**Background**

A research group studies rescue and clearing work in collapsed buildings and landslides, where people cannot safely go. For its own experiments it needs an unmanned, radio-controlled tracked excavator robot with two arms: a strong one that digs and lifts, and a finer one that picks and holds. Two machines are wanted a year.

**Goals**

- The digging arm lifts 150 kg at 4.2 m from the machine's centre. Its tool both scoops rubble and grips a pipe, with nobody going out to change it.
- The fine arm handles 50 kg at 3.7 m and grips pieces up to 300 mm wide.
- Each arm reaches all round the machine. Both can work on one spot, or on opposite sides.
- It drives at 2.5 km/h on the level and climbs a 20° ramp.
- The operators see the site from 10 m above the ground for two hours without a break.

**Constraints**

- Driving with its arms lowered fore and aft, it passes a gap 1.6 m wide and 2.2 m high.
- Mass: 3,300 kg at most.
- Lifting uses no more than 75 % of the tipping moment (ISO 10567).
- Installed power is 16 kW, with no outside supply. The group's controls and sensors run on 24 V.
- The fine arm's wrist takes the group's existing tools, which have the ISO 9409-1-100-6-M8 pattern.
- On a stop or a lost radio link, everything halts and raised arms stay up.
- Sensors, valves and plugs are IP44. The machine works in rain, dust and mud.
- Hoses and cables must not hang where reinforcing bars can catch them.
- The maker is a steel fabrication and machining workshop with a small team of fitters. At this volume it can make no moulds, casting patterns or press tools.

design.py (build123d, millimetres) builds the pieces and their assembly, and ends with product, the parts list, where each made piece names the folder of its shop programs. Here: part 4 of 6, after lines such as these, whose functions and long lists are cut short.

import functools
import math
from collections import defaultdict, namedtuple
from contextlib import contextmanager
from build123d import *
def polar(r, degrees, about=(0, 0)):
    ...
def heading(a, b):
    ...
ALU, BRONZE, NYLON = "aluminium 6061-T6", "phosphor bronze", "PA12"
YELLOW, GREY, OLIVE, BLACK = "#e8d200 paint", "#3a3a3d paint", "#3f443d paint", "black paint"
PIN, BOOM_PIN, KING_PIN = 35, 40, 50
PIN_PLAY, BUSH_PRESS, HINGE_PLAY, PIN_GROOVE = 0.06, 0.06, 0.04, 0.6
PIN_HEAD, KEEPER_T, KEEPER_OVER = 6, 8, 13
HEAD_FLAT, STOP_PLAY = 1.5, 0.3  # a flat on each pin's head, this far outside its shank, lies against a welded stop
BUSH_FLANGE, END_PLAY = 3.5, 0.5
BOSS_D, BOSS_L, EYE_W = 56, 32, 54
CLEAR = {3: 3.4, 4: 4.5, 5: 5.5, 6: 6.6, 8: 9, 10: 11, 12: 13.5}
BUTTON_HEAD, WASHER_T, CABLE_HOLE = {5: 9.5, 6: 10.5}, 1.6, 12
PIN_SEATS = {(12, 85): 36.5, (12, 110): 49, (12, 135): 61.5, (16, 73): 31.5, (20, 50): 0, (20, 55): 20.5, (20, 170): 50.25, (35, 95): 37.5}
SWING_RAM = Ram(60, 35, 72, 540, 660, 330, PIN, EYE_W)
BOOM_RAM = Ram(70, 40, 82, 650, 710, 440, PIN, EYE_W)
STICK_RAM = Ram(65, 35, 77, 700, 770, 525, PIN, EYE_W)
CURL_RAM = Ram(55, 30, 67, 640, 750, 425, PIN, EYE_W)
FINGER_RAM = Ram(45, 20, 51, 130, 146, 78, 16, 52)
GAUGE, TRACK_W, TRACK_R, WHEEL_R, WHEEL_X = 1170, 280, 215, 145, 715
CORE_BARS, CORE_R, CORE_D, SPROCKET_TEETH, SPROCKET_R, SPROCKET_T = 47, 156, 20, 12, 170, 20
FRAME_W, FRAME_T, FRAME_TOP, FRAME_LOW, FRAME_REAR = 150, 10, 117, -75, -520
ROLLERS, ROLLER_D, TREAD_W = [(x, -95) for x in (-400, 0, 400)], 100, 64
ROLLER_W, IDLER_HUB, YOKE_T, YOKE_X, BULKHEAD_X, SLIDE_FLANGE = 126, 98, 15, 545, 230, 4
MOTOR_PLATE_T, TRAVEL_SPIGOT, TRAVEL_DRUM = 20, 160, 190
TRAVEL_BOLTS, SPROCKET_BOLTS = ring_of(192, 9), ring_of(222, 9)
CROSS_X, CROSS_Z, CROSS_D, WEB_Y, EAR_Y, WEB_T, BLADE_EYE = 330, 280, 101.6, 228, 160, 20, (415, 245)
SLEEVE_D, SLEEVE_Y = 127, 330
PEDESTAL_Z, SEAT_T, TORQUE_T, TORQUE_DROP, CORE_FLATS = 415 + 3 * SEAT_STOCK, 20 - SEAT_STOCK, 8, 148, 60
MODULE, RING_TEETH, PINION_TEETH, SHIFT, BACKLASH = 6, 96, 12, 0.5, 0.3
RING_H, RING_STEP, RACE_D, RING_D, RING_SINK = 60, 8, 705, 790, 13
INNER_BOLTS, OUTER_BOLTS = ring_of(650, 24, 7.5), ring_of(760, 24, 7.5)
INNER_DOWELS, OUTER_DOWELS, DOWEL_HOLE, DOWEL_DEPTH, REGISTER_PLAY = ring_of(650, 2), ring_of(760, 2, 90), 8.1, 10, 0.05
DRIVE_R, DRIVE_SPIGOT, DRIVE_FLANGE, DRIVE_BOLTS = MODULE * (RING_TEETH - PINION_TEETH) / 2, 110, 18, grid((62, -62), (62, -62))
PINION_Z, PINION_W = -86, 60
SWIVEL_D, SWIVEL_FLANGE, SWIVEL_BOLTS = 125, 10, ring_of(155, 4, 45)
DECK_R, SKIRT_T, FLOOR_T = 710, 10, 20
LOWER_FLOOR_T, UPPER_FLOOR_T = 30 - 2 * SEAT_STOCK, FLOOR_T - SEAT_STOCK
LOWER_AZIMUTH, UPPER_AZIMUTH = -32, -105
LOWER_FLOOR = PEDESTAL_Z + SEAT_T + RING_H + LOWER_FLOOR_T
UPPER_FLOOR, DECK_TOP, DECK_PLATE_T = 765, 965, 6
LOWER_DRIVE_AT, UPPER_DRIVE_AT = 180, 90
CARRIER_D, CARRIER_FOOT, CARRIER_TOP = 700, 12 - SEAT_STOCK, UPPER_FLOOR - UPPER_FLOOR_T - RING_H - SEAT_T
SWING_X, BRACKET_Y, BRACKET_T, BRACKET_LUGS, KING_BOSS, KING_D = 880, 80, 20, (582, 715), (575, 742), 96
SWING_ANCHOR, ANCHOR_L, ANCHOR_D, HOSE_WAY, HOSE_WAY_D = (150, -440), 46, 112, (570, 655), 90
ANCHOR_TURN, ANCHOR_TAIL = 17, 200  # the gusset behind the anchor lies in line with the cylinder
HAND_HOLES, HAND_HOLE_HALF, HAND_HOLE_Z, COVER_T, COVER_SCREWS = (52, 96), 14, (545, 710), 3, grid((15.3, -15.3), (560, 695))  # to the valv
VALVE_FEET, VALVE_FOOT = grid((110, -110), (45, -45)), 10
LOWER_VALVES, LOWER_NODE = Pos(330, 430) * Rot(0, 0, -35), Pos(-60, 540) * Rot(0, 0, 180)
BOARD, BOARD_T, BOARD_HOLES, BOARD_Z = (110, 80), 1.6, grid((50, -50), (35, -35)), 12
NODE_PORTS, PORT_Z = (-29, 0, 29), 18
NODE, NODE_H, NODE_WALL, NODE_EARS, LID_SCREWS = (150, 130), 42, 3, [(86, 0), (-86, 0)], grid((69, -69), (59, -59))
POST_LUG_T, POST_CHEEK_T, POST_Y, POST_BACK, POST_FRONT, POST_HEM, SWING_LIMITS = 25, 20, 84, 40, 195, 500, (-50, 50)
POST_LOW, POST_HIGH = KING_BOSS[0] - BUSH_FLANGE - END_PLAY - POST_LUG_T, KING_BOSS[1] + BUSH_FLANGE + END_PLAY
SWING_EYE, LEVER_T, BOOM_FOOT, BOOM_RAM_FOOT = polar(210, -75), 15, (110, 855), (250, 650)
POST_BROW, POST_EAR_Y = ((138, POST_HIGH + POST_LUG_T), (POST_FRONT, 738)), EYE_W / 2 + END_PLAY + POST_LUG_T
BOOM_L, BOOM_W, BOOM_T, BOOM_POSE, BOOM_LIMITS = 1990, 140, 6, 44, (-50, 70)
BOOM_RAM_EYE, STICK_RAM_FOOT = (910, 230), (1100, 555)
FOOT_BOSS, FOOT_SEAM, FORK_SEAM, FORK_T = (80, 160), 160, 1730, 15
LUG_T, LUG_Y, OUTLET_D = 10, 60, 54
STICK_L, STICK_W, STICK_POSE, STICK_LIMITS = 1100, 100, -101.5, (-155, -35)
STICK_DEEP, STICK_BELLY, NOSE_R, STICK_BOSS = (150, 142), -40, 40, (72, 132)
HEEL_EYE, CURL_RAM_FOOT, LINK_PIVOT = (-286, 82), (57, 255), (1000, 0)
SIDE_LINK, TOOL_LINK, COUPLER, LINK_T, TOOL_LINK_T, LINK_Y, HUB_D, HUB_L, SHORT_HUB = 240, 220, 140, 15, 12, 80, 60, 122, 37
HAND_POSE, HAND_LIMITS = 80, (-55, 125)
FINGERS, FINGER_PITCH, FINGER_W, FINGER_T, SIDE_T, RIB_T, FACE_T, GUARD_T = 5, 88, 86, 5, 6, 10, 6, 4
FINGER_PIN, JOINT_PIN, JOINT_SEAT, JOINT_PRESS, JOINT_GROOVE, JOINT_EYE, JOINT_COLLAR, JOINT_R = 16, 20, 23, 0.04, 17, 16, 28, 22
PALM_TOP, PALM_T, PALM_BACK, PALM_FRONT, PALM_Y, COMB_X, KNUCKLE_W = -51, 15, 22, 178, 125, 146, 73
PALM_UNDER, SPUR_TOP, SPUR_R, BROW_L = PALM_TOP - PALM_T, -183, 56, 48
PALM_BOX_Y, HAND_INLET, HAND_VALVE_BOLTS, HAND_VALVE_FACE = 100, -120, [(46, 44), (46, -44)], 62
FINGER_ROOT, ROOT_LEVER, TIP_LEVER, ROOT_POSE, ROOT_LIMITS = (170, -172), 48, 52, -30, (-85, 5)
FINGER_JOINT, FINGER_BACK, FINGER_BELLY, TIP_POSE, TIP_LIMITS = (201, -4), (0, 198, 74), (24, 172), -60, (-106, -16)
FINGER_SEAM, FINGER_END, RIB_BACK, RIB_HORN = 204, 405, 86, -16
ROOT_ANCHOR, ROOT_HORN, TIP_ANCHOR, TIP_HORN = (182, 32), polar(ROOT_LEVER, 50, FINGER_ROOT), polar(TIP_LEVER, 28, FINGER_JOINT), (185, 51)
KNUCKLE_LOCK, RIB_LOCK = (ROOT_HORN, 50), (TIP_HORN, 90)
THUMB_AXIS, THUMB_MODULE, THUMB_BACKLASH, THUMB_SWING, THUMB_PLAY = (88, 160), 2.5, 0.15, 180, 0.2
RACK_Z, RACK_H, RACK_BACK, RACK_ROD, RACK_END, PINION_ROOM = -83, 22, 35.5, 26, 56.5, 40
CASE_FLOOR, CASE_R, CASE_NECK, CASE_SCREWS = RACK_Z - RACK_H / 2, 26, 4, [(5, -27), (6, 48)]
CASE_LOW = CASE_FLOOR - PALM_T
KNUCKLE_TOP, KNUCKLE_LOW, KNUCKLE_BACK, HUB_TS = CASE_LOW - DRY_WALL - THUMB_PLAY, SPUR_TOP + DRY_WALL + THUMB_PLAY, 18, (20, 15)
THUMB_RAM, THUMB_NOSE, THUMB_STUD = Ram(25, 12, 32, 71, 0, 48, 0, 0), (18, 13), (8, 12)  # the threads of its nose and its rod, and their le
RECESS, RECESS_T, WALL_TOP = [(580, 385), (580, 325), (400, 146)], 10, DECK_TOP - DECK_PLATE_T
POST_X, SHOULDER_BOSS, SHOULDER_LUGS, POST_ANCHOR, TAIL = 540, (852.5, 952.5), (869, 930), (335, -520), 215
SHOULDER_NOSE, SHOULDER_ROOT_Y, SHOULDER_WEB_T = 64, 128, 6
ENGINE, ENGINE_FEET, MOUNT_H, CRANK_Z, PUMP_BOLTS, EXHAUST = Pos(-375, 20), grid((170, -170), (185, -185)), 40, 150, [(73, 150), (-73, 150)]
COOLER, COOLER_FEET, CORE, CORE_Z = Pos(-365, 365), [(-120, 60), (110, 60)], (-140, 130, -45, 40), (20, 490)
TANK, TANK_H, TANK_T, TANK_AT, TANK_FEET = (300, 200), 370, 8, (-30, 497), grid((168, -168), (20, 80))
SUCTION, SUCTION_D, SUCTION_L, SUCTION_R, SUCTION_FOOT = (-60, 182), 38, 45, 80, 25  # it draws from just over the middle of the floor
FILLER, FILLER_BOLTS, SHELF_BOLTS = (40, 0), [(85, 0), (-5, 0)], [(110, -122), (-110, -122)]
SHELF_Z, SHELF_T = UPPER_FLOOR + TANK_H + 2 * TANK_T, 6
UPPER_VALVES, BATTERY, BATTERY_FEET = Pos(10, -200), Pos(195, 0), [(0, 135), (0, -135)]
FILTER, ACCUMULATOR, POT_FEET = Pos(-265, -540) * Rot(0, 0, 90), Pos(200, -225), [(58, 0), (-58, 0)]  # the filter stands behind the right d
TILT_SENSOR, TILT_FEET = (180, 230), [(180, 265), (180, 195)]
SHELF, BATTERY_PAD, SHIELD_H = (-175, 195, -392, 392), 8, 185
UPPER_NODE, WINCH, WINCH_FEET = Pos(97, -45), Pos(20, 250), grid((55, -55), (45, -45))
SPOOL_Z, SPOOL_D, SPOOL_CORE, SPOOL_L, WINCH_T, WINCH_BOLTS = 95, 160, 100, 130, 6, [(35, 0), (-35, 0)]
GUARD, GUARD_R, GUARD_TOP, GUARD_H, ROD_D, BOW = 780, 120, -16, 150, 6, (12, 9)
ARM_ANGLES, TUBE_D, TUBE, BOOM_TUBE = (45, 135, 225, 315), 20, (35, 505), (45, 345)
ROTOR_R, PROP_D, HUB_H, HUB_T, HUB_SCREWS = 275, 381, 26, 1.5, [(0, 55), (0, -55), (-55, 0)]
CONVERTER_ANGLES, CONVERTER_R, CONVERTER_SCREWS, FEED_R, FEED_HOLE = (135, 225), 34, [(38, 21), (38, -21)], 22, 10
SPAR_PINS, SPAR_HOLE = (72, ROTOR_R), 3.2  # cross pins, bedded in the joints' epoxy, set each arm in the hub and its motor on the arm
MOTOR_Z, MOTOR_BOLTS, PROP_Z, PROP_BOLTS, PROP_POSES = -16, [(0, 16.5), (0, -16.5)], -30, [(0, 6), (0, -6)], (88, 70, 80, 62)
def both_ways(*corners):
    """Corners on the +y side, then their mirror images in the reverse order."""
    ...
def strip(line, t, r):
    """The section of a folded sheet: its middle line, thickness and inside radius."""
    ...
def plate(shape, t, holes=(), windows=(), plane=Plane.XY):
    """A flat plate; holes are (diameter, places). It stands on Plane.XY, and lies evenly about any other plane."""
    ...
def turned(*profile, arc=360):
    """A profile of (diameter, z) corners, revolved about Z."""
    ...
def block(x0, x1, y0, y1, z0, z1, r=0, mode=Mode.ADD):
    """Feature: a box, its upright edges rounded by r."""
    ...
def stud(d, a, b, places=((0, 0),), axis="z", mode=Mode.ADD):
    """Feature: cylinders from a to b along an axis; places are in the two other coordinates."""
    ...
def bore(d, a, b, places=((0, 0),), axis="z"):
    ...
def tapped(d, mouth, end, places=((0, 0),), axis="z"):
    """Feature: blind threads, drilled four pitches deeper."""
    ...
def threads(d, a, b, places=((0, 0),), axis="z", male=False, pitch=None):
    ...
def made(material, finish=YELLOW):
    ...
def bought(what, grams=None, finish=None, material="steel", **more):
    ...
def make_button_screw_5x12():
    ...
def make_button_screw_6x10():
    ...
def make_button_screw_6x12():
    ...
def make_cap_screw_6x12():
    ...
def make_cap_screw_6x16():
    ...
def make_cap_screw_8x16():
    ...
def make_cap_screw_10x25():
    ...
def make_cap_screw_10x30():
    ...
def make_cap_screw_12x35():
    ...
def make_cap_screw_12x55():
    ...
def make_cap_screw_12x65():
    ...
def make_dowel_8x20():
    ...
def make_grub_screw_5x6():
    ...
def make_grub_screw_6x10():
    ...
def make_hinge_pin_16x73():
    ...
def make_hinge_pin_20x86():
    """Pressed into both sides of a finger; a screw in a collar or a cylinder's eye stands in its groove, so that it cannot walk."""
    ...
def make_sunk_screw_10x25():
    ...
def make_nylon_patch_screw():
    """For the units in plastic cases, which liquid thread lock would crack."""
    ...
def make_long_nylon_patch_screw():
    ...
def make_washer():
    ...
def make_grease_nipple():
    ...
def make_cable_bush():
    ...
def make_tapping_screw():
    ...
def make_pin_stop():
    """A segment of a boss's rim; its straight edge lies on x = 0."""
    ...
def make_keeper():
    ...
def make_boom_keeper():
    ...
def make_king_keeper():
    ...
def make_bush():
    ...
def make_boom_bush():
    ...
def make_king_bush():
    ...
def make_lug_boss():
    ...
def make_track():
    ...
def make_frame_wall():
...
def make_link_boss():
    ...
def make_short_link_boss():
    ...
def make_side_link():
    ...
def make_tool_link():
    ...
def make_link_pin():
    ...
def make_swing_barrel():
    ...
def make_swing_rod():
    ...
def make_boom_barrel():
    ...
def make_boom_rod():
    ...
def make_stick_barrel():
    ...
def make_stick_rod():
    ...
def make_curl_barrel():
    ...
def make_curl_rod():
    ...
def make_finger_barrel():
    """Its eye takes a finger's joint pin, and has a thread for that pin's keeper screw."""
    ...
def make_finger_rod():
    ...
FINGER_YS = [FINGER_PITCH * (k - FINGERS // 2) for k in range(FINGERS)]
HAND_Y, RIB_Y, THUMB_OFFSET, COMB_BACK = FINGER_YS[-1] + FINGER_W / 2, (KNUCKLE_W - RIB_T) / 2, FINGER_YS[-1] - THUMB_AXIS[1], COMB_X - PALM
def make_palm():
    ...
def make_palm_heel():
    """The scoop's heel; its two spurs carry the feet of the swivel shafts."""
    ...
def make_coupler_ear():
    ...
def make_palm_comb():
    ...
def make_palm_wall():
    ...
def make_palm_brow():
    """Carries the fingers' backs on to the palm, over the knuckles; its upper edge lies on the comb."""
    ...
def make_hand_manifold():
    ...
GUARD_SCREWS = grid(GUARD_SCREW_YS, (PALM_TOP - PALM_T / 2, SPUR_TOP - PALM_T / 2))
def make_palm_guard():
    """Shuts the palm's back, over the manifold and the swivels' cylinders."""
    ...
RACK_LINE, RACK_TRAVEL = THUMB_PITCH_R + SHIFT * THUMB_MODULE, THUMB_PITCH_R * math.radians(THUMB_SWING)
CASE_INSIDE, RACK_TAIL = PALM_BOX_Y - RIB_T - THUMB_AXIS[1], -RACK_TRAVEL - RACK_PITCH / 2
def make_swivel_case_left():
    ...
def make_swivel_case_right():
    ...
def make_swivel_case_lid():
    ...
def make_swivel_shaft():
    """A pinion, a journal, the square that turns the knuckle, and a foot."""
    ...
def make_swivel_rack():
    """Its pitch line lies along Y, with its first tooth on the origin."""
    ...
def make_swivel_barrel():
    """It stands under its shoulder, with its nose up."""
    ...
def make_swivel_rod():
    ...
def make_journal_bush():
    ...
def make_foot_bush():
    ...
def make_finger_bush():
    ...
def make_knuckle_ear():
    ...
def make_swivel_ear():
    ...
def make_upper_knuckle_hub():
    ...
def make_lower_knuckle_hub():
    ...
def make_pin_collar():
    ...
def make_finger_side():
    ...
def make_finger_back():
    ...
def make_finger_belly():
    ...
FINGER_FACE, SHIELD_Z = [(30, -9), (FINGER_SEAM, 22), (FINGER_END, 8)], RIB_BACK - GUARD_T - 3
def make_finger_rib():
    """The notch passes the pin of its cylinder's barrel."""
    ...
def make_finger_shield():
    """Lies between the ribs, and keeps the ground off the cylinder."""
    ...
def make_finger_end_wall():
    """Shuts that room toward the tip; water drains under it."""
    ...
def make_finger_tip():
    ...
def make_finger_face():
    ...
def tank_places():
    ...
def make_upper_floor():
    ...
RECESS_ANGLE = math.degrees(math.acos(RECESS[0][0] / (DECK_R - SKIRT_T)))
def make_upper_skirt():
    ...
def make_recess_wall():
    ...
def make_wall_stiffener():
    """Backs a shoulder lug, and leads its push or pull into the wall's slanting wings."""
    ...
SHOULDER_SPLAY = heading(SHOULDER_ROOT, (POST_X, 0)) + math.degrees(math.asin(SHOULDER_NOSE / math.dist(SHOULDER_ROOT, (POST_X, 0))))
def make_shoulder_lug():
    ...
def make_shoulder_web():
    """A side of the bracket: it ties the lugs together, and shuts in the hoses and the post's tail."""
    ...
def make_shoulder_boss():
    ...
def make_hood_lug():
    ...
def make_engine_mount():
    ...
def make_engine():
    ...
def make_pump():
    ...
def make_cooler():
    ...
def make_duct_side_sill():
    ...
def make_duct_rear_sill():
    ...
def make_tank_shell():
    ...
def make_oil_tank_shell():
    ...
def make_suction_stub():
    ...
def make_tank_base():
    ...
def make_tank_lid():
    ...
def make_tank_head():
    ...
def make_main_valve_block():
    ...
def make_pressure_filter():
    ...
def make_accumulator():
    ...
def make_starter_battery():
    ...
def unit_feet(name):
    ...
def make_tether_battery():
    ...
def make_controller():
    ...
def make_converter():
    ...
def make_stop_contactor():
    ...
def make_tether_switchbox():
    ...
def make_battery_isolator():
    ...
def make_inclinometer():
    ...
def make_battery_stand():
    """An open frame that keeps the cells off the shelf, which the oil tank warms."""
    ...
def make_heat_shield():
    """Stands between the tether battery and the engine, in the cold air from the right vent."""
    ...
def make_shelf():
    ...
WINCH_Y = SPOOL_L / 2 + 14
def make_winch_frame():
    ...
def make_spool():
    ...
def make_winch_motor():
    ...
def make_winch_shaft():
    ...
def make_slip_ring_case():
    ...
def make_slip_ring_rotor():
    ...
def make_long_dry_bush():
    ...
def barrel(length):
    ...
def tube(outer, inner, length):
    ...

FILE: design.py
@made(NYLON, "black plastic")
def make_rotor_mount():
    with BuildPart() as part:
        stud(46, MOTOR_Z, MOTOR_Z + 4)
        stud(TUBE_D + 5, -20, 20, axis="x")
        block(-20, 20, -8, 8, MOTOR_Z, -8)
        stud(8, -HUB_H / 2, HUB_H / 2, axis="y")
        bore(TUBE_D + 0.3, -25, 25, axis="x")
        bore(SPAR_HOLE, -HUB_H, HUB_H, axis="y")
        bore(CLEAR[3], MOTOR_Z, MOTOR_Z + 4, MOTOR_BOLTS)
    return part.part


ROTOR_MOTOR = "brushless outrunner motor 4114, 400 KV, 24 V 350 W"


@bought(ROTOR_MOTOR, 95, "copper", threads=threads(3, 0, -6, MOTOR_BOLTS))
def make_rotor_stator():
    with BuildPart() as part:
        stud(44, -6, 0)
        stud(41, -23, 0)
        bore(3, -6, 0, MOTOR_BOLTS)
    return part.part


@bought(ROTOR_MOTOR, 55, BLACK, threads=threads(3, PROP_Z, PROP_Z + 6, PROP_BOLTS))
def make_rotor_bell():
    with BuildPart() as part:
        add(turned((0, PROP_Z), (36, PROP_Z), (46, -25), (46, -6.5), (41.2, -6.5), (41.2, -23.1), (0, -23.1)))
        bore(3, PROP_Z, PROP_Z + 6, PROP_BOLTS)
    return part.part


def propeller(hand):
    """Two blades of 127 pitch; hand 1 lifts when it turns anticlockwise, seen from above."""
    with BuildPart() as blade:
        for r, chord, thick in ((9, 14, 3.6), (30, 22, 3.2), (70, 36, 3), (130, 28, 2.2), (PROP_D / 2, 10, 1.2)):
            with BuildSketch(Plane.YZ.offset(r)):
                with Locations((0, -2 if r < 10 else -6)):
                    Ellipse(chord / 2, thick / 2, rotation=hand * min(math.degrees(math.atan(127 / (2 * math.pi * r))), 22) * (r > 10))
        loft(ruled=True)
    with BuildPart() as part:
        stud(26, -4, 0)
        add([blade.part, blade.part.rotate(Axis.Z, 180)])
        bore(CLEAR[3], -4, 0, PROP_BOLTS)
    return part.part


@bought("carbon propeller 15 x 5, anticlockwise", 27, "#303034 plastic", "carbon fibre")
def make_propeller_ccw():
    return propeller(1)


@bought("carbon propeller 15 x 5, clockwise", 27, "#303034 plastic", "carbon fibre")
def make_propeller_cw():
    return propeller(-1)


BOW_POSTS = [polar(GUARD_R, a) for a in (2, 45, 88)]


def guard_bow():
    """Feature: a quarter bow about the origin, with a trough for a rail at each end."""
    add(plate(strip([(GUARD_R, -35), (GUARD_R, GUARD_R), (-35, GUARD_R)], BOW[0], GUARD_R - BOW[0] / 2), BOW[1]).moved(Pos(0, 0, -BOW[1] / 2)))
    r = ROD_D / 2 + 0.1
    bore(2 * r, -35, -8, [(GUARD_R, 0)], "y")
    bore(2 * r, -35, -8, [(GUARD_R, 0)], "x")
    block(GUARD_R - r, GUARD_R + r, -35, -8, 0, BOW[1], mode=Mode.SUBTRACT)
    block(-35, -8, GUARD_R - r, GUARD_R + r, 0, BOW[1], mode=Mode.SUBTRACT)


@made(NYLON, "#e2b04a plastic")
def make_lower_bow():
    with BuildPart() as part:
        guard_bow()
        bore(ROD_D + 0.2, -BOW[1] / 2, BOW[1] / 2, BOW_POSTS)
    return part.part


@made(NYLON, "#e2b04a plastic")
def make_upper_bow():
    with BuildPart() as part:
        guard_bow()
        add(tube(TUBE_D + 7, TUBE_D + 0.3, 28).moved(Rot(0, 0, 45) * Pos(GUARD_R - 23, 0, -GUARD_TOP) * Rot(0, 90, 0)))
        bore(ROD_D + 0.2, -BOW[1] / 2, BOW[1] / 2, BOW_POSTS)
    return part.part


@bought("flight controller stack: autopilot, power board 60 A, computer and VDSL modem, 24 V", 390, "#8c8c90 plastic", "ABS")
def make_flight_controller():
    with BuildPart() as part:
        block(-44, 44, -44, 44, 0, 18, 14)
        block(-36, 36, -24, 24, 18, 34, 6)
    return part.part


@bought("DC converter 200-420 V to 24 V, 600 W, with heat sink", 160, "aluminium", "aluminium", threads=threads(3, 0, -8, CONVERTER_SCREWS))
def make_drone_converter():
    with BuildPart() as part:
        block(CONVERTER_R, CONVERTER_R + 8, -32, 32, -60, 0)
        for y in range(-31, 32, 10):
            block(CONVERTER_R + 8, CONVERTER_R + 16, y, y + 2, -60, 0)
        tapped(3, 0, -8, CONVERTER_SCREWS)
    return part.part


def saddled(length, width, height):
    """A small case with a saddle that sits on a tube along X."""
    with BuildPart() as part:
        block(-length / 2, length / 2, -width / 2, width / 2, TUBE_D / 2 - 4, TUBE_D / 2 + height, 4)
        bore(TUBE_D + 0.1, -length, length, axis="x")
    return part.part


@bought("brushless motor driver 24 V 30 A, with supply current limit", 26, "black plastic", "ABS")
def make_motor_driver():
    return saddled(56, 24, 8)


@bought("gimbal controller in its case, 24 V 2 W", 25, "black plastic", "ABS")
def make_gimbal_controller():
    return saddled(46, 40, 12)


@bought("radio control receiver in a green sleeve, with clip for a 6 mm rod", 30, "#4fc8a0 plastic", "ABS")
def make_drone_receiver():
    with BuildPart() as part:
        block(-13, 13, -33, 33, 0, 16, 6)
        bore(ROD_D + 0.1, -40, 40, axis="y")
    return part.part


@bought("camera on a two-axis gimbal with tube socket, 24 V 8 W", 455, "#202022 plastic", "ABS")
def make_gimbal_camera():
    with BuildPart() as part:
        block(-40, 30, -35, 35, -16, 16, 10)
        stud(30, -40, -16)
        block(-15, 15, -48, 48, -48, -40)
        for y in (-48, 36):
            block(-15, 15, y, y + 12, -95, -40)
        block(-25, 25, -36, 36, -105, -56, 6)
        stud(34, 25, 48, [(0, -80)], "x")
        bore(TUBE_D + 0.2, -40, 0, axis="x")
    return part.part


# ======== Putting it together: each call notes places, bodies, joins, joints and the order of assembly

at, bodies = defaultdict(list), defaultdict(list)
joins, joints, loops, couples, drives, benches, links = [], [], [], [], [], [[]], {}
UP, DOWN, AHEAD, BACK, LEFT, RIGHT = (0, 0, 1), (0, 0, -1), (1, 0, 0), (-1, 0, 0), (0, 1, 0), (0, -1, 0)
FLIP = Rot(180, 0, 0)


def across(point, y):
    """At a point of a side outline, y from the middle, with the piece's Z pointing outward."""
    return Pos(point[0], y, point[1]) * Rot(-90 if y >= 0 else 90, 0, 0)


def flanks(point, y):
    return across(point, y), across(point, -y)


def sides(y):
    return Pos(0, y, 0), Pos(0, -y, 0)


def level(places, z, turn=Rot(0, 0, 0)):
    return [Pos(x, y, z) * turn for x, y in places]


def pitched(point, degrees):
    """A frame at a point of a side outline, its X raised by so many degrees."""
    return Pos(point[0], 0, point[1]) * Rot(0, -degrees, 0)


def join(how, these, those):
    joins.extend([a, b, how] for a in these for b in those)


def join_each(how, these, those):
    """Each of these to its own one of those, in their order."""
    joins.extend([a, those[k * len(those) // len(these)], how] for k, a in enumerate(these))


@contextmanager
def bench(name):
    benches.append([])
    yield
    steps = benches.pop()
    benches[-1].append({"group": name, "steps": steps})


class Link:
    """A body, and a frame on it."""

    def __init__(self, body, frame):
        self.body, self.frame = body, frame
        links.setdefault(body, self)

    def shifted(self, place, body=None):
        return Link(body or self.body, self.frame * place)

    def point(self, *p):
        return list((self.frame * Pos(*p)).position)

    def way(self, v):
        return list((self.frame * Pos(*v)).position - self.frame.position)

    def place(self, make, *spots):
        names = []
        for spot in spots or [Pos()]:
            at[make.piece].append(self.frame * spot)
            names.append(f"{make.piece}-{len(at[make.piece])}")
        bodies[self.body] += names
        return names

    def bring(self, names, come=UP, travel=400):
        benches[-1].append({"put": names, "from": self.way(come), "travel": travel})

    def bring_by(self, names, *moves):
        """The moves lead from its place outward."""
        benches[-1].append({"put": names, "path": [self.way(move) for move in moves]})

    def put(self, make, *spots, come=None, travel=300):
        """Copies come along their own Z, from their own side ("side"), or from a way in this frame."""
        names, steps = self.place(make, *spots), defaultdict(list)
        for name, spot in zip(names, spots or [Pos()]):
            own = tuple(round(c, 7) for c in Plane(spot).z_dir)
            steps[(LEFT if spot.position.Y > 0 else RIGHT) if come == "side" else come or own].append(name)
        for way, some in steps.items():
            self.bring(some, way, travel)
        return names

    def joint(self, name, on, axis=RIGHT, span=None, kind="hinge", **more):
        joints.append({"name": name, "type": kind, "on": on.body, "moves": self.body, "at": self.point(0, 0, 0), "axis": self.way(axis), **({"range": [round(v, 2) for v in span]} if span else {}), **more})

    def close(self, other, point, axis=RIGHT):
        loops.append({"between": [self.body, other.body], "at": self.point(*point), "axis": self.way(axis)})

    def pin_stop(self, spot, ears, d=PIN):
        """The stop for the pin whose head will lie at spot, welded on the first of its ears."""
        join("weld", self.put(make_pin_stop, spot * Pos(d / 2 + HEAD_FLAT + STOP_PLAY, 0), travel=20), ears[:1])

    def pin(self, make, spot, make_end=make_keeper, travel=40, room=20):
        """A pin with its head at spot, then its keeper and screw from the other side."""
        length = round(-make().bounding_box().min.Z, 2)
        self.put(make, spot, travel=length + room)
        self.put(make_end, spot * Pos(0, 0, -length) * FLIP, travel=travel)
        self.put(make_sunk_screw_10x25, spot * Pos(0, 0, -length - KEEPER_T) * FLIP, travel=travel)

    def hinge_pin(self, make, point, angle, side=LEFT, travel=300, screw_travel=30):
        """A pin across this link, from one side, and its set screw from that angle in the side outline."""
        self.put(make, across(point, 0), come=side, travel=travel)
        tip = polar(make.size[0] / 2 - PIN_GROOVE, angle, point)
        self.put(make_grub_screw_5x6, Plane(xz(tip, PIN_SEATS[make.size]), z_dir=xz(polar(1, angle))).location * Pos(0, 0, 6), travel=screw_travel)

    def greased_boss(self, make, spot, angle):
        """A bush boss, its nipple turned by that angle; the room between the two bushes holds the grease."""
        spot = spot * Rot(0, 0, angle)
        boss = self.put(make, spot)
        self.put(make_grease_nipple, spot * Pos(make().bounding_box().max.Y, 0, 0) * Rot(0, 90, 0), travel=20)
        return boss

    def ram(self, name, size, makes, anchor, other, eye, axis=RIGHT, come=None, travel=400):
        """A cylinder from an anchor on this link to a pin on the other; it comes along its own length unless told."""
        a, b = Vector(self.point(*anchor)), Vector(other.point(*eye))
        barrel = Link(f"{name} barrel", Plane(a, x_dir=b - a, z_dir=self.way(axis)).location)
        rod = barrel.shifted(Pos((b - a).length, 0, 0), f"{name} rod")
        names = barrel.place(makes[0]) + rod.place(makes[1])
        (self if come else barrel).bring(names, come or AHEAD, travel)
        shut = size.shortest - (b - a).length
        barrel.joint(f"{name} anchor", self, UP)
        rod.joint(f"{name} stroke", barrel, AHEAD, (shut, shut + size.stroke), "slide")
        rod.close(other, (0, 0, 0), UP)
        return names


def drive(joint, by, rated, peak, speed, brake=True):
    # A cylinder's moment follows its lever: in its working direction, peak is near its best and rated holds in mid-range; at the ends it falls, to half of rated at worst, and still lifts the payload
    # Travel and slew motors have spring brakes; the "brake" of every other hydraulic axis is its holding valve
    drives.append({"joint": joint, "by": by, "rated": rated, "peak": peak, "speed": speed, "brake": brake})


def about(limits, pose):
    return [v - pose for v in limits]


def assemble_undercarriage():
    base = Link("undercarriage", Rot(0, 0, -90))
    tubes = base.put(make_cross_tube, Pos(CROSS_X, 0, CROSS_Z))
    join("weld", base.put(make_centre_sleeve, Pos(CROSS_X, 0, CROSS_Z), come=LEFT, travel=700), tubes)
    join("weld", base.put(make_towing_ear, *sides(EAR_Y), come="side", travel=500), tubes)
    webs = base.put(make_centre_web, *sides(WEB_Y), come="side", travel=500)
    tubes += base.put(make_cross_tube, Pos(-CROSS_X, 0, CROSS_Z), come=LEFT, travel=1100)
    join("weld", webs, tubes)
    for x, cross in zip((CROSS_X, -CROSS_X), tubes):
        collars = base.put(make_cross_collar, *[Pos(x, 0, CROSS_Z) * side for side in sides((SLEEVE_Y + WEB_Y + WEB_T / 2) / 2)], come="side")
        join("weld", collars, [cross])
        join_each("weld", collars, webs)
    join("weld", base.put(make_centre_wall, Pos(245, 0, 0), Pos(-245, 0, 0)), webs)
    join("weld", base.put(make_torque_plate, Pos(0, 0, LOWER_FLOOR - TORQUE_DROP)), webs)
    drum = base.put(make_pedestal_end_wall, Pos(), Rot(0, 0, 180)) + base.put(make_pedestal_side_wall, Rot(0, 0, 90), Rot(0, 0, -90))
    join("weld", drum[:2], webs)
    join_each("weld", drum[2:], webs)
    join("weld", base.put(make_pedestal, Pos(0, 0, PEDESTAL_Z)), webs + drum)
    frames = {name: (s, base.shifted(Pos(0, s * GAUGE / 2, TRACK_R))) for name, s in (("left", 1), ("right", -1))}
    for name, (s, frame) in frames.items():
        with bench(f"{name} side frame"):
            top = frame.put(make_frame_top, Pos(0, 0, FRAME_TOP - FRAME_T))
            walls = frame.put(make_frame_wall, *sides(s * (FRAME_W - FRAME_T) / 2), come="side")
            join("weld", walls, top + frame.put(make_bulkhead, Pos(BULKHEAD_X - YOKE_T / 2, 0, 0), Pos(FRAME_REAR + YOKE_T / 2, 0, 0), come=DOWN))
            join("weld", frame.put(make_motor_plate, Pos(-WHEEL_X, -s * (FRAME_W + MOTOR_PLATE_T) / 2, 0), come="side"), walls[1:])
        frame.bring([f"@{name} side frame"], (0, s, 0))
        join("weld", walls[1:], tubes)
    for name, (s, frame) in frames.items():
        assemble_track(name, s, frame)
    return base


def assemble_wheel(name, frame, make, make_axle, point, come):
    link = frame.shifted(pitched(point, 0), name)
    rim = link.place(make, across((0, 0), 0))
    frame.bring(rim + frame.place(make_axle, across(point, 0)), come)
    link.joint(name, frame, LEFT)
    return rim


def assemble_track(name, s, frame):
    frame.put(make_tensioner, come=AHEAD, travel=650)
    with bench(f"{name} yoke"):
        bridge = frame.put(make_yoke_bridge, Pos(YOKE_X + YOKE_T / 2, 0, 0))
        join("weld", frame.put(make_yoke_arm, *sides((IDLER_HUB + YOKE_T) / 2), come="side"), bridge)
    frame.bring([f"@{name} yoke"], AHEAD)
    idler = assemble_wheel(f"{name} idler", frame, make_idler, make_idler_axle, (WHEEL_X, 0), AHEAD)
    frame.put(make_idler_slide, *flanks((WHEEL_X, 0), FRAME_W / 2 + END_PLAY), travel=40)
    frame.put(make_cap_screw_12x55, *flanks((WHEEL_X, 0), FRAME_W / 2 + END_PLAY + SLIDE_FLANGE), travel=80)
    for k, point in enumerate(ROLLERS, 1):
        assemble_wheel(f"{name} roller {k}", frame, make_roller, make_roller_axle, point, DOWN)
        frame.put(make_cap_screw_12x35, *flanks(point, FRAME_W / 2), travel=60)
    case = frame.shifted(across((-WHEEL_X, 0), 0) * (FLIP if s < 0 else Pos()))
    drum = case.shifted(Pos(), f"{name} sprocket")
    unit = case.place(make_travel_motor) + drum.place(make_travel_drum)
    case.bring(unit)
    case.put(make_cap_screw_12x35, *level(TRAVEL_BOLTS, -FRAME_W / 2 - MOTOR_PLATE_T, FLIP), travel=150)
    sprocket = drum.put(make_sprocket, Pos(0, 0, -SPROCKET_T / 2))
    drum.put(make_cap_screw_12x35, *level(SPROCKET_BOLTS, SPROCKET_T / 2))
    track = frame.put(make_track, come=(0, s, 0), travel=400)  # levered on slack, then tensioned with grease
    drum.joint(f"{name} track", frame, (0, 0, s))
    couples.append({"follows": f"{name} idler", "drive": f"{name} track", "between": idler + sprocket, "belt": track[0]})
    drive(f"{name} track", unit, 1560, 1800, 300)  # 10 kN; 2.9 km/h on 29 L/min


def assemble_ring(below, deck, z):
    with bench(f"{deck.body} ring"):
        rings = below.place(make_slewing_gear_ring, Pos(0, 0, z)) + deck.place(make_slewing_outer_ring, Pos(0, 0, z))
        below.bring(rings)
        join("press", below.put(make_dowel_8x20, *level(INNER_DOWELS, z + DOWEL_DEPTH, FLIP)), rings[:1])
        join("press", deck.put(make_dowel_8x20, *level(OUTER_DOWELS, z + RING_H - DOWEL_DEPTH)), rings[1:])
    below.bring([f"@{deck.body} ring"])
    below.put(make_cap_screw_12x55, *level(INNER_BOLTS, z + RING_H - RING_STEP - RING_SINK))
    return rings[:1]


def assemble_slew_drive(name, below, deck, floor, ring, azimuth, slewed, torque):
    """Swivel, motor and pinion; slewed is the deck's angle on the ring, which sets the pinion's teeth."""
    top, ratio = deck.shifted(Pos(0, 0, floor)), RING_TEETH / PINION_TEETH
    top.bring(top.place(make_swivel_sleeve) + below.place(make_swivel_core, Pos(0, 0, floor)))
    top.put(make_cap_screw_10x25, *level(SWIVEL_BOLTS, SWIVEL_FLANGE))
    case = top.shifted(Rot(0, 0, azimuth) * Pos(DRIVE_R, 0))
    shaft = case.shifted(Rot(0, 0, -ratio * (azimuth + slewed)), f"{name} pinion")
    with bench(f"{name} drive"):
        unit = case.place(make_slew_motor) + shaft.place(make_slew_shaft)
        case.bring(unit)
        pinion = shaft.put(make_pinion, Pos(0, 0, PINION_Z), come=DOWN)
        shaft.put(make_keeper, Pos(0, 0, PINION_Z) * FLIP)
        shaft.put(make_sunk_screw_10x25, Pos(0, 0, PINION_Z - KEEPER_T) * FLIP)
    case.bring([f"@{name} drive"])
    case.put(make_cap_screw_12x35, *level(DRIVE_BOLTS, DRIVE_FLANGE))
    top.shifted(Pos(0, 0, -FLOOR_T - RING_H / 2)).joint(name, below, UP)
    shaft.joint(f"{name} pinion", deck, UP)
    couples.append({"follows": f"{name} pinion", "drive": name, "ratio": -ratio, "between": pinion + ring})
    drive(name, unit, torque, 6000, 54)


def assemble_node(link):
    box = link.put(make_node_box)
    join("press", link.put(make_cable_bush, *[across((x, PORT_Z), NODE[1] / 2) for x in NODE_PORTS], across((0, PORT_Z), -NODE[1] / 2), travel=10), box)
    link.put(make_washer, *level(NODE_EARS, 5))
    link.put(make_cap_screw_6x16, *level(NODE_EARS, 5 + WASHER_T))
    link.put(make_node_board, Pos(0, 0, BOARD_Z))
    link.put(make_tapping_screw, *level(BOARD_HOLES, BOARD_Z + BOARD_T))
    link.put(make_node_lid, Pos(0, 0, NODE_H))
    link.put(make_tapping_screw, *level(LID_SCREWS, NODE_H + NODE_WALL))


def assemble_valves(link, make):
    link.put(make)
    link.put(make_cap_screw_10x25, *level(VALVE_FEET, VALVE_FOOT))


def assemble_lower_deck(base):
    deck = Link("lower deck", Rot(0, 0, LOWER_AZIMUTH))
    top = deck.shifted(Pos(0, 0, LOWER_FLOOR))
    ring = assemble_ring(base, deck, PEDESTAL_Z + SEAT_T)
    with bench("lower deck"):
        floor = top.put(make_lower_floor, Pos(0, 0, -LOWER_FLOOR_T))
        webs = deck.put(make_bracket_web, *sides(BRACKET_Y + BRACKET_T / 2))
        lugs = deck.put(make_bracket_lug, *[Pos(0, 0, z) for z in BRACKET_LUGS], come=AHEAD)
        join("weld", deck.put(make_bracket_nose, *sides(BRACKET_Y - SKIRT_T / 2), come=AHEAD), lugs)
        boss = deck.greased_boss(make_king_boss, Pos(SWING_X, 0, sum(KING_BOSS) / 2), -76)
        anchor = top.shifted(Pos(*SWING_ANCHOR) * Rot(0, 0, ANCHOR_TURN))
        foot, gusset = anchor.put(make_anchor_foot), anchor.put(make_anchor_gusset)
        ear = anchor.put(make_lower_anchor_lug, Pos(0, 0, ANCHOR_H))
        join("weld", foot + gusset, floor)
        join("weld", ear, gusset)
        top.pin_stop(Pos(*SWING_ANCHOR, ANCHOR_H + LEVER_T), ear)
        skirts = deck.put(make_lower_skirt_left) + deck.put(make_lower_skirt_right)
        join("weld", webs, floor + lugs)
        join("weld", boss, lugs)
        join("weld", skirts, floor)
        join("weld", skirts[:1], skirts[1:])
        join_each("weld", skirts, webs)
        join("press", deck.put(make_king_bush, Pos(SWING_X, 0, KING_BOSS[1]), Pos(SWING_X, 0, KING_BOSS[0]) * FLIP), boss)
        deck.put(make_large_grommet, across(HOSE_WAY, BRACKET_Y + BRACKET_T), travel=40)
    deck.bring(["@lower deck"])
    assemble_slew_drive("lower slew", base, deck, LOWER_FLOOR, ring, LOWER_DRIVE_AT, LOWER_AZIMUTH + 90, 5000)
    with bench("ring carrier"):
        foot = top.put(make_carrier_foot)
        walls = deck.put(make_carrier_wall) + deck.put(make_carrier_wall, Rot(0, 0, 180))
        bar = deck.put(make_carrier_bar, Pos(0, 0, UPPER_FLOOR - TORQUE_DROP))
        join("weld", walls, foot + bar + deck.put(make_carrier_seat, Pos(0, 0, CARRIER_TOP)))
    deck.bring(["@ring carrier"])
    top.put(make_cap_screw_12x65, *level(OUTER_BOLTS, CARRIER_FOOT))
    assemble_valves(top.shifted(LOWER_VALVES), make_lower_valve_block)
    assemble_node(top.shifted(LOWER_NODE))
    for azimuth in HAND_HOLES:
        deck.put(make_skirt_cover, Rot(0, 0, azimuth), come=(*polar(1, azimuth), 0))
        deck.put(make_button_screw_6x10, *cover_screws(azimuth), travel=40)
    return deck


def xz(point, y=0):
    return point[0], y, point[1]


def weld_lug_bosses(link, point, lugs, y=LUG_Y):
    bosses = link.put(make_lug_boss, *flanks(point, y - BOSS_L / 2))
    join_each("weld", bosses, lugs)
    link.pin_stop(across(point, y), bosses)


def press_bushes(link, make, point, length, boss):
    join("press", link.put(make, *flanks(point, length / 2)), boss)


def assemble_post(deck):
    post = deck.shifted(Pos(SWING_X, 0, 0), "swing post")
    eye_z = POST_LOW + POST_LUG_T + END_PLAY + EYE_W / 2
    lever_z = eye_z + EYE_W / 2 + END_PLAY
    unit = deck.ram("swing", SWING_RAM, (make_swing_barrel, make_swing_rod), (*SWING_ANCHOR, eye_z), post, (*SWING_EYE, eye_z), UP, travel=600)
    deck.pin(make_lower_anchor_pin, Pos(*SWING_ANCHOR, LOWER_FLOOR + ANCHOR_H + LEVER_T))
    with bench("swing post"):
        foot = post.put(make_post_foot, Pos(0, 0, POST_LOW))
        face = post.put(make_post_face, Pos(POST_FRONT - POST_CHEEK_T / 2, 0, 0), come=AHEAD)
        cheeks = post.put(make_post_cheek, *sides(POST_Y + POST_CHEEK_T / 2), come="side")
        lug = post.put(make_post_top_lug, Pos(0, 0, POST_HIGH))
        brow = post.put(make_post_brow, pitched(POST_BROW[1], heading(*POST_BROW) + 180), come=UP)
        join("weld", cheeks, foot + face + lug + brow)
        join("weld", face, foot + brow)
        eyes = post.put(make_king_eye, Pos(0, 0, POST_HIGH + POST_LUG_T / 2), Pos(0, 0, POST_LOW + POST_LUG_T / 2) * FLIP)
        levers = post.put(make_post_lever, Pos(0, 0, lever_z), Pos(0, 0, POST_LOW + POST_LUG_T - POST_CHEEK_T), come=RIGHT)
        ears = post.put(make_post_ear, *sides(POST_EAR_Y - POST_LUG_T / 2), come=AHEAD)
        join_each("weld", eyes, lug + foot)
        join("weld", levers, cheeks[1:])
        join("weld", ears, face)
        post.pin_stop(Pos(0, 0, POST_HIGH + POST_LUG_T), eyes, KING_PIN)
        post.pin_stop(Pos(*SWING_EYE, lever_z + POST_CHEEK_T), levers)
        post.pin_stop(across(BOOM_FOOT, POST_Y + POST_CHEEK_T), cheeks, BOOM_PIN)
        post.pin_stop(across(BOOM_RAM_FOOT, POST_EAR_Y), ears)
    post.bring(["@swing post"], AHEAD)
    post.pin(make_king_pin, Pos(0, 0, POST_HIGH + POST_LUG_T), make_king_keeper)
    post.shifted(Pos(0, 0, sum(KING_BOSS) / 2)).joint("boom swing", deck, UP, SWING_LIMITS)
    post.pin(make_horn_pin, Pos(*SWING_EYE, lever_z + POST_CHEEK_T))
    drive("boom swing", unit, 6000, 8000, 20)
    return post


def assemble_boom(post):
    boom = post.shifted(pitched(BOOM_FOOT, BOOM_POSE), "boom")
    with bench("boom"):
        belly = boom.put(make_boom_belly)
        walls = boom.put(make_boom_side, *sides((BOOM_W - BOOM_T) / 2), come="side")
        back = boom.put(make_boom_back)
        join("weld", walls, belly + back)
        doublers = boom.put(make_boom_doubler, *sides((BOOM_W + BOOM_T) / 2), come="side")
        join_each("weld", doublers, walls)
        forks = boom.put(make_boom_fork, *sides((BOOM_W + FORK_T) / 2), come="side")
        join_each("weld", forks, walls)
        boom.pin_stop(across((BOOM_L, 0), BOOM_W / 2 + FORK_T), forks, BOOM_PIN)
        boss = boom.greased_boss(make_boom_foot_boss, across((0, 0), 0), 225)
        join("weld", boss, doublers)
        for make, point, flange, come in ((make_boom_back_lug, STICK_RAM_FOOT, back, UP), (make_boom_belly_lug, BOOM_RAM_EYE, belly, DOWN)):
            lugs = boom.put(make, *sides(LUG_Y - LUG_T / 2), come=come)
            join("weld", lugs, flange)
            weld_lug_bosses(boom, point, lugs)
        press_bushes(boom, make_boom_bush, (0, 0), FOOT_BOSS[1], boss)
        boom.put(make_grommet, hose_outlet())
    post.bring(["@boom"], UP)
    post.pin(make_boom_foot_pin, across(BOOM_FOOT, POST_Y + POST_CHEEK_T), make_boom_keeper)
    boom.joint("boom", post, span=about(BOOM_LIMITS, BOOM_POSE))
    unit = post.ram("boom", BOOM_RAM, (make_boom_barrel, make_boom_rod), xz(BOOM_RAM_FOOT), boom, xz(BOOM_RAM_EYE), come=AHEAD)
    post.pin(make_post_pin, across(BOOM_RAM_FOOT, POST_EAR_Y))
    boom.pin(make_lug_pin, across(BOOM_RAM_EYE, LUG_Y))
    drive("boom", unit, 17000, 20000, 35)
    return boom


def assemble_stick(boom):
    stick = boom.shifted(pitched((BOOM_L, 0), STICK_POSE), "stick")
    with bench("stick"):
        belly = stick.put(make_stick_belly, Pos(0, 0, STICK_BELLY))
        walls = stick.put(make_stick_side, *sides((STICK_W - BOOM_T) / 2), come="side")
        join("weld", walls, belly + stick.put(make_stick_back))
        heels = stick.put(make_stick_heel, *sides(LUG_Y - LUG_T / 2), come="side")
        join_each("weld", heels, walls)
        boss = stick.greased_boss(make_stick_boss, across((0, 0), 0), 180)
        hubs = stick.greased_boss(make_link_boss, across(LINK_PIVOT, 0), -90) + stick.greased_boss(make_link_boss, across((STICK_L, 0), 0), 0)
        join("weld", boss, heels)
        join("weld", hubs, walls)
        weld_lug_bosses(stick, HEEL_EYE, heels)
        weld_lug_bosses(stick, CURL_RAM_FOOT, heels)
        press_bushes(stick, make_boom_bush, (0, 0), STICK_BOSS[1], boss)
        press_bushes(stick, make_bush, LINK_PIVOT, HUB_L, hubs[:1])
        press_bushes(stick, make_bush, (STICK_L, 0), HUB_L, hubs[1:])
    boom.bring(["@stick"], AHEAD, 600)
    boom.pin(make_boom_tip_pin, across((BOOM_L, 0), BOOM_W / 2 + FORK_T), make_boom_keeper)
    stick.joint("stick", boom, span=about(STICK_LIMITS, STICK_POSE))
    unit = boom.ram("stick", STICK_RAM, (make_stick_barrel, make_stick_rod), xz(STICK_RAM_FOOT), stick, xz(HEEL_EYE), come=UP)
    boom.pin(make_lug_pin, across(STICK_RAM_FOOT, LUG_Y))
    stick.pin(make_lug_pin, across(HEEL_EYE, LUG_Y))
    drive("stick", unit, 15000, 20000, 45)
    return stick


def press_finger_bushes(link, point, ears):
    """They go in from between the two ears."""
    join_each("press", link.put(make_finger_bush, *[spot * FLIP for spot in flanks(point, RIB_Y)], travel=20), ears)

def assemble_swivel(hand, knuckle, name, s):
    axis = hand.shifted(Pos(THUMB_AXIS[0], s * THUMB_AXIS[1]))
    shaft, rack = axis.shifted(Pos(), knuckle.body), axis.shifted(Pos(), f"{name} rack")

    def lying(z, t):
        return Pos(0, 0, z) if s > 0 else Pos(0, 0, z + t) * FLIP
    with bench(knuckle.body):
        hubs = shaft.put(make_lower_knuckle_hub, lying(KNUCKLE_LOW, HUB_TS[1]), come=UP)
        ears = knuckle.put(make_swivel_ear, *sides(RIB_Y), come="side")
        join("weld", ears, hubs + shaft.put(make_upper_knuckle_hub, lying(KNUCKLE_TOP - HUB_TS[0], HUB_TS[0]), come=UP))
        press_finger_bushes(knuckle, FINGER_ROOT, ears)
    hand.bring([f"@{knuckle.body}"], AHEAD)
    teeth = rack.place(make_swivel_rack, Pos(RACK_LINE, 0) * lying(RACK_Z, 0))
    rack.bring_by(teeth, (0, 30 * s, 0), (0, 0, 150))
    outward = Rot(-90 * s, 0, 0)
    unit = axis.place(make_swivel_barrel, Pos(RACK_ROD, s * CASE_INSIDE, RACK_Z) * outward) + rack.place(make_swivel_rod, Pos(RACK_ROD, s * RACK_TAIL, RACK_Z) * outward)
    hand.bring_by(unit, (0, -34 * s, 0), (-250, 0, 0))
    pinion = shaft.put(make_swivel_shaft, Rot(0, 0, 45))
    axis.put(make_swivel_case_lid, lying(PALM_UNDER, GUARD_T), come=UP)
    axis.put(make_button_screw_5x12, *level([(x, s * y) for x, y in CASE_SCREWS], PALM_UNDER + GUARD_T), travel=40)
    shaft.shifted(Pos(0, 0, (CASE_LOW + SPUR_TOP) / 2)).joint(f"{name} swivel", hand, (0, 0, s), (0, THUMB_SWING))
    spare = (THUMB_RAM.stroke - RACK_TRAVEL) / 2
    rack.shifted(Pos(RACK_ROD, s * CASE_INSIDE, RACK_Z)).joint(f"{name} swivel stroke", hand, (0, s, 0), (-spare, RACK_TRAVEL + spare), "slide")
    couples.append({"follows": f"{name} swivel stroke", "drive": f"{name} swivel", "ratio": RACK_TRAVEL / THUMB_SWING, "between": teeth + pinion})
    drive(f"{name} swivel", unit, 100, 120, 90)  # 10.3 kN out and 7.9 kN back, on a radius of 15


def assemble_finger(hand, number):
    name, y, thumb = f"finger {number}", FINGER_YS[number - 1], number in (1, FINGERS)
    root = hand.shifted(Pos(0, y, 0), f"{name} knuckle" if thumb else None)
    side, reach = RIGHT if y < 0 else LEFT, HAND_Y + FINGER_W - abs(y)
    if thumb:
        assemble_swivel(hand, root, name, side[1])
    first = root.shifted(pitched(FINGER_ROOT, ROOT_POSE), f"{name} root")
    second = first.shifted(pitched(FINGER_JOINT, TIP_POSE), f"{name} tip")
    makes = (make_finger_barrel, make_finger_rod)

    def press_pin(point):
        join("press", first.put(make_hinge_pin_20x86, across(point, 0), come=side, travel=reach), walls)

    def pin_joint(point, angle):
        collar = first.shifted(pitched(point, angle) * across((0, 0), 0))
        collar.put(make_pin_collar, come=AHEAD, travel=60)
        press_pin(point)
        collar.put(make_grub_screw_5x6, Pos(JOINT_GROOVE / 2 + 6, 0) * Rot(0, 90, 0), travel=30)

    def pin_barrel(point, joint):
        press_pin(point)
        links[f"{name} {joint} barrel"].put(make_grub_screw_5x6, Pos(1.2 - JOINT_EYE, 0) * Rot(0, -90, 0), travel=30)
    first.joint(f"{name} root", root, span=about(ROOT_LIMITS, ROOT_POSE))
    drive(f"{name} root", first.ram(f"{name} root", FINGER_RAM, makes, xz(ROOT_ANCHOR), root, xz(ROOT_HORN), come=AHEAD), 1060, 1550, 45)
    root.hinge_pin(make_hinge_pin_16x73, *KNUCKLE_LOCK, side, reach)
    with bench(f"{name} root"):
        back = first.put(make_finger_back, Pos(0, 0, FINGER_BACK[2] - FINGER_T))
        walls = first.put(make_finger_side, *sides((FINGER_W - SIDE_T) / 2), come="side")
        join("weld", walls, back + first.put(make_finger_belly, Pos(0, 0, -JOINT_R), come=DOWN))
    first.bring([f"@{name} root"], AHEAD)
    pin_joint((0, 0), -72)
    pin_barrel(ROOT_ANCHOR, "root")
    second.joint(f"{name} tip", first, span=about(TIP_LIMITS, TIP_POSE))
    with bench(name):
        face = second.put(make_finger_face)
        ribs, tips = (second.put(make, *sides(RIB_Y)) for make in (make_finger_rib, make_finger_tip))
        join("weld", ribs + tips, face)
        join_each("weld", tips, ribs)
        join("weld", second.put(make_finger_end_wall, Pos(FINGER_SEAM - GUARD_T / 2, 0, 0)) + second.put(make_finger_shield, Pos(0, 0, SHIELD_Z)), ribs)
        press_finger_bushes(second, (0, 0), ribs)
        drive(f"{name} tip", first.ram(f"{name} tip", FINGER_RAM, makes, xz(TIP_ANCHOR), second, xz(TIP_HORN), come=xz(polar(-1, TIP_POSE))), 1190, 1700, 45)
        second.hinge_pin(make_hinge_pin_16x73, *RIB_LOCK, side, 100)
    second.bring([f"@{name}"], AHEAD)
    pin_joint(FINGER_JOINT, -115)
    pin_barrel(TIP_ANCHOR, "tip")


def assemble_hand(stick):
    hand = stick.shifted(pitched((STICK_L, 0), HAND_POSE), "hand")
    with bench("hand"):
        palm = hand.put(make_palm, Pos(0, 0, PALM_UNDER))
        ears = hand.put(make_coupler_ear, *sides(LINK_Y - LINK_T / 2))
        axes = [Pos(*p) for p in both_ways(THUMB_AXIS)]
        comb = hand.put(make_palm_comb, Pos(COMB_X - PALM_T / 2, 0, 0), come=DOWN)
        cases = hand.put(make_swivel_case_left, axes[0], come=DOWN) + hand.put(make_swivel_case_right, axes[1], come=DOWN)
        walls = hand.put(make_palm_wall, *sides(PALM_BOX_Y - RIB_T / 2), come=DOWN)
        heel = hand.put(make_palm_heel, Pos(0, 0, SPUR_TOP - PALM_T), come=DOWN)
        join("weld", ears + comb + cases + walls, palm)
        join("weld", cases + walls + heel, comb)
        join("weld", walls, heel)
        join_each("weld", walls, cases)
        knuckles = {y: hand.shifted(Pos(0, y)).put(make_knuckle_ear, *sides(RIB_Y), come=AHEAD) for y in FINGER_YS[1:-1]}
        join("weld", sum(knuckles.values(), []), comb)
        join("weld", hand.put(make_palm_brow, pitched((COMB_BACK, PALM_UNDER - FINGER_T), ROOT_POSE), come=AHEAD), comb + cases)
        for x in (0, COUPLER):
            hand.pin_stop(across((x, 0), LINK_Y), ears)
        for y, pair in knuckles.items():
            press_finger_bushes(hand.shifted(Pos(0, y)), FINGER_ROOT, pair)
        for axis, case in zip(axes, cases):
            for make, spot, lift, seat in ((make_journal_bush, Pos(0, 0, CASE_LOW) * FLIP, -20, [case]), (make_foot_bush, Pos(0, 0, SPUR_TOP), 20, heel)):
                bush = hand.place(make, axis * spot)
                hand.bring_by(bush, (0, 0, lift), (0, axis.position.Y, 0))
                join("press", bush, seat)
        hand.joint("curl", stick, span=about(HAND_LIMITS, HAND_POSE))
        for number in (3, 4, 2, 5, 1):
            assemble_finger(hand, number)
        hand.put(make_hand_manifold, come=BACK)
        hand.put(make_cap_screw_10x30, *level(HAND_VALVE_BOLTS, PALM_TOP))
        hand.put(make_palm_guard, Pos(PALM_BACK - GUARD_T / 2, 0, 0), come=BACK)
        hand.put(make_button_screw_6x12, *[Pos(PALM_BACK - GUARD_T, *p) * Rot(0, -90, 0) for p in GUARD_SCREWS], travel=40)
    hand.bring(["@hand"], DOWN)
    hand.pin(make_link_pin, across((0, 0), LINK_Y))
    crank = polar(COUPLER, HAND_POSE, (STICK_L, 0))
    span = math.dist(LINK_PIVOT, crank)
    rise = heading(LINK_PIVOT, crank) + math.degrees(math.acos((SIDE_LINK ** 2 + span ** 2 - TOOL_LINK ** 2) / (2 * SIDE_LINK * span)))
    knee = polar(SIDE_LINK, rise, LINK_PIVOT)
    rocker, pusher = stick.shifted(pitched(LINK_PIVOT, rise), "side links"), stick.shifted(pitched(knee, heading(knee, crank)), "tool link")
    with bench("tool link"):
        hub = pusher.greased_boss(make_link_boss, across((TOOL_LINK, 0), 0), 180)
        plates = pusher.put(make_tool_link, *sides(47), come="side")
        seats = flanks((0, 0), (EYE_W + SHORT_HUB) / 2 + END_PLAY)
        hubs = pusher.put(make_short_link_boss, *seats)
        join("weld", hub, plates)
        join_each("weld", hubs, plates)
        press_bushes(pusher, make_bush, (TOOL_LINK, 0), HUB_L, hub)
        join_each("press", pusher.put(make_long_dry_bush, *seats), hubs)
    hand.bring(["@tool link"], UP)
    hand.pin(make_link_pin, across((COUPLER, 0), LINK_Y))
    left, right = sides(LINK_Y - LINK_T / 2)
    with bench("left side link"):
        ear = rocker.put(make_side_link, left)
        for x in (0, SIDE_LINK):
            rocker.pin_stop(across((x, 0), LINK_Y), ear)
    rocker.bring(["@left side link"], LEFT)
    rocker.put(make_side_link, right, come=RIGHT)
    rocker.pin(make_link_pin, across((0, 0), LINK_Y))
    rocker.joint("side links", stick)
    pusher.joint("tool link", rocker)
    pusher.close(hand, (TOOL_LINK, 0, 0))
    unit = stick.ram("curl", CURL_RAM, (make_curl_barrel, make_curl_rod), xz(CURL_RAM_FOOT), rocker, (SIDE_LINK, 0, 0), come=UP)
    stick.pin(make_lug_pin, across(CURL_RAM_FOOT, LUG_Y))
    rocker.pin(make_link_pin, across((SIDE_LINK, 0), LINK_Y))
    drive("curl", unit, 6500, 8000, 70)


def assemble_upper_deck(lower):
    deck = Link("upper deck", Rot(0, 0, UPPER_AZIMUTH))
    top = deck.shifted(Pos(0, 0, UPPER_FLOOR))
    ring = assemble_ring(lower, deck, CARRIER_TOP + SEAT_T)
    with bench("upper deck"):
        floor = top.put(make_upper_floor, Pos(0, 0, -UPPER_FLOOR_T))
        join("weld", top.put(make_anchor_foot, Pos(*POST_ANCHOR)), floor)
        wall = deck.put(make_recess_wall)
        join("weld", deck.put(make_wall_stiffener, *[Pos(0, 0, z) for z in SHOULDER_LUGS], come=BACK), wall)
        lugs = deck.put(make_shoulder_lug, *[Pos(0, 0, z) for z in SHOULDER_LUGS], come=AHEAD)
        webs = deck.put(make_shoulder_web, *[Pos(RECESS[2][0], s * SHOULDER_ROOT_Y) * Rot(0, 0, s * SHOULDER_SPLAY) * Pos(0, s * SHOULDER_WEB_T / 2) for s in (1, -1)], come=AHEAD)
        boss = deck.greased_boss(make_shoulder_boss, Pos(POST_X, 0, sum(SHOULDER_BOSS) / 2), 70)
        join("weld", webs, wall)
        join("weld", lugs, wall + boss + webs)
        skirts = deck.put(make_upper_skirt) + deck.put(make_upper_skirt, Rot(0, 0, 180 - RECESS_ANGLE))
        join("weld", skirts + wall, floor)
        join("weld", skirts, wall)
        join("weld", deck.put(make_duct_side_sill) + deck.put(make_duct_rear_sill), floor)
        ear = top.put(make_upper_anchor_lug, Pos(0, 0, ANCHOR_H))
        join("weld", ear, skirts[1:])
        top.pin_stop(Pos(*POST_ANCHOR, ANCHOR_H + LEVER_T), ear)
        join_each("weld", deck.put(make_hood_lug, Pos(0, 0, WALL_TOP - 12), Pos(0, 0, WALL_TOP) * FLIP, come=UP), skirts)
        join("press", deck.put(make_king_bush, Pos(POST_X, 0, SHOULDER_BOSS[1]), Pos(POST_X, 0, SHOULDER_BOSS[0]) * FLIP), boss)
        post = assemble_shoulder_post(deck)
    deck.bring(["@upper deck"])
    top.put(make_cap_screw_12x55, *level(OUTER_BOLTS, 0))
    assemble_shoulder_swing(deck, post)
    assemble_slew_drive("upper slew", lower, deck, UPPER_FLOOR, ring, UPPER_DRIVE_AT, UPPER_AZIMUTH - LOWER_AZIMUTH, 3000)
    return deck, post


def assemble_power_pack(deck):
    top = deck.shifted(Pos(0, 0, UPPER_FLOOR))
    assemble_valves(top.shifted(UPPER_VALVES), make_main_valve_block)
    for make, place, feet in ((make_cooler, COOLER, COOLER_FEET), (make_starter_battery, BATTERY, BATTERY_FEET), (make_pressure_filter, FILTER, POT_FEET), (make_accumulator, ACCUMULATOR * Rot(0, 0, 90), POT_FEET)):
        top.put(make, place, travel=600)
        top.put(make_cap_screw_10x25, *level(spread(place, feet), VALVE_FOOT))
    top.put(make_inclinometer)
    top.put(make_cap_screw_6x16, *level(TILT_FEET, 5))
    lids = []
    for name, place, make in zip(("fuel tank", "oil tank"), tank_places(), (make_tank_shell, make_oil_tank_shell)):
        tank = top.shifted(place)
        with bench(name):
            base, shell = tank.put(make_tank_base), tank.put(make, Pos(0, 0, TANK_T))
            if name == "oil tank":
                pipe = tank.place(make_suction_stub, Pos(0, SUCTION[0], TANK_T))
                tank.bring_by(pipe, (-SUCTION_L - 15, 0, 0), (0, 0, TANK_H))
                join("weld", pipe, shell)
            join("weld", shell, base + tank.put(make_tank_lid, Pos(0, 0, TANK_T + TANK_H)))
            lids.append(tank.shifted(Pos(0, 0, TANK_H + 2 * TANK_T)))
            lids[-1].put(make_tank_head, travel=400)
            lids[-1].put(make_cap_screw_6x16, *level(FILLER_BOLTS, 8))
        tank.bring([f"@{name}"], travel=600)
        tank.put(make_cap_screw_10x25, *level(TANK_FEET, TANK_T))
    engine = top.shifted(ENGINE * Pos(0, 0, MOUNT_H))
    engine.put(make_engine_mount, *level(ENGINE_FEET, -MOUNT_H))
    with bench("power pack"):
        engine.put(make_engine)
        engine.put(make_pump, come=RIGHT)
        engine.put(make_cap_screw_12x35, *[across(p, -251) for p in PUMP_BOLTS])
    engine.bring_by(["@power pack"], (0, 0, 2), (0, -42, 0), (0, 0, 700))  # the fan goes into its shroud last
    engine.put(make_cap_screw_10x25, *level(ENGINE_FEET, 10))
    shelf = deck.shifted(Pos(0, 0, SHELF_Z + SHELF_T))
    with bench("shelf"):
        join("weld", shelf.put(make_shelf, Pos(0, 0, -SHELF_T)), shelf.put(make_heat_shield))
        assemble_winch(shelf.shifted(WINCH))
        assemble_node(shelf.shifted(UPPER_NODE))
        shelf.put(make_battery_stand)
        shelf.put(make_tether_battery, Pos(0, 0, BATTERY_PAD))
        shelf.put(make_long_nylon_patch_screw, *level(unit_feet("tether battery"), BATTERY_PAD + 5))
        for make in (make_controller, make_converter, make_stop_contactor, make_tether_switchbox, make_battery_isolator):
            shelf.put(make)
            shelf.put(make_nylon_patch_screw, *level(unit_feet(make.piece.lower()), 5))
    shelf.bring(["@shelf"])
    for lid in lids:
        lid.put(make_cap_screw_8x16, *level(SHELF_BOLTS, SHELF_T))


def assemble_winch(winch):
    winch.put(make_winch_frame)
    winch.put(make_cap_screw_6x12, *level(WINCH_FEET, WINCH_T))
    spool = winch.shifted(Pos(0, 0, SPOOL_Z), "spool")
    spool.put(make_spool, across((0, 0), 0), come=UP)
    for case, shaft, y in ((make_slip_ring_case, make_slip_ring_rotor, WINCH_Y + WINCH_T), (make_winch_motor, make_winch_shaft, -WINCH_Y - WINCH_T)):
        end = winch.shifted(across((0, SPOOL_Z), y))
        unit = end.place(case) + spool.place(shaft, across((0, 0), y))
        end.bring(unit, travel=100)
        end.put(make_cap_screw_6x12, *level(WINCH_BOLTS, 6), travel=150)
    spool.put(make_grub_screw_6x10, *[side * Pos(0, 0, 17.98) for side in sides(SPOOL_L / 2 + 6)])
    spool.joint("winch", winch)
    drive("winch", unit, 1.5, 2.5, 1100, False)


def opposite(plane, t):
    """Where a flat piece goes on the right side, if on the left it stands t thick on this plane."""
    def over(v):
        return Vector(v.X, -v.Y, v.Z)
    return Plane(over(plane.origin + plane.z_dir * t), x_dir=over(plane.x_dir), z_dir=-over(plane.z_dir)).location
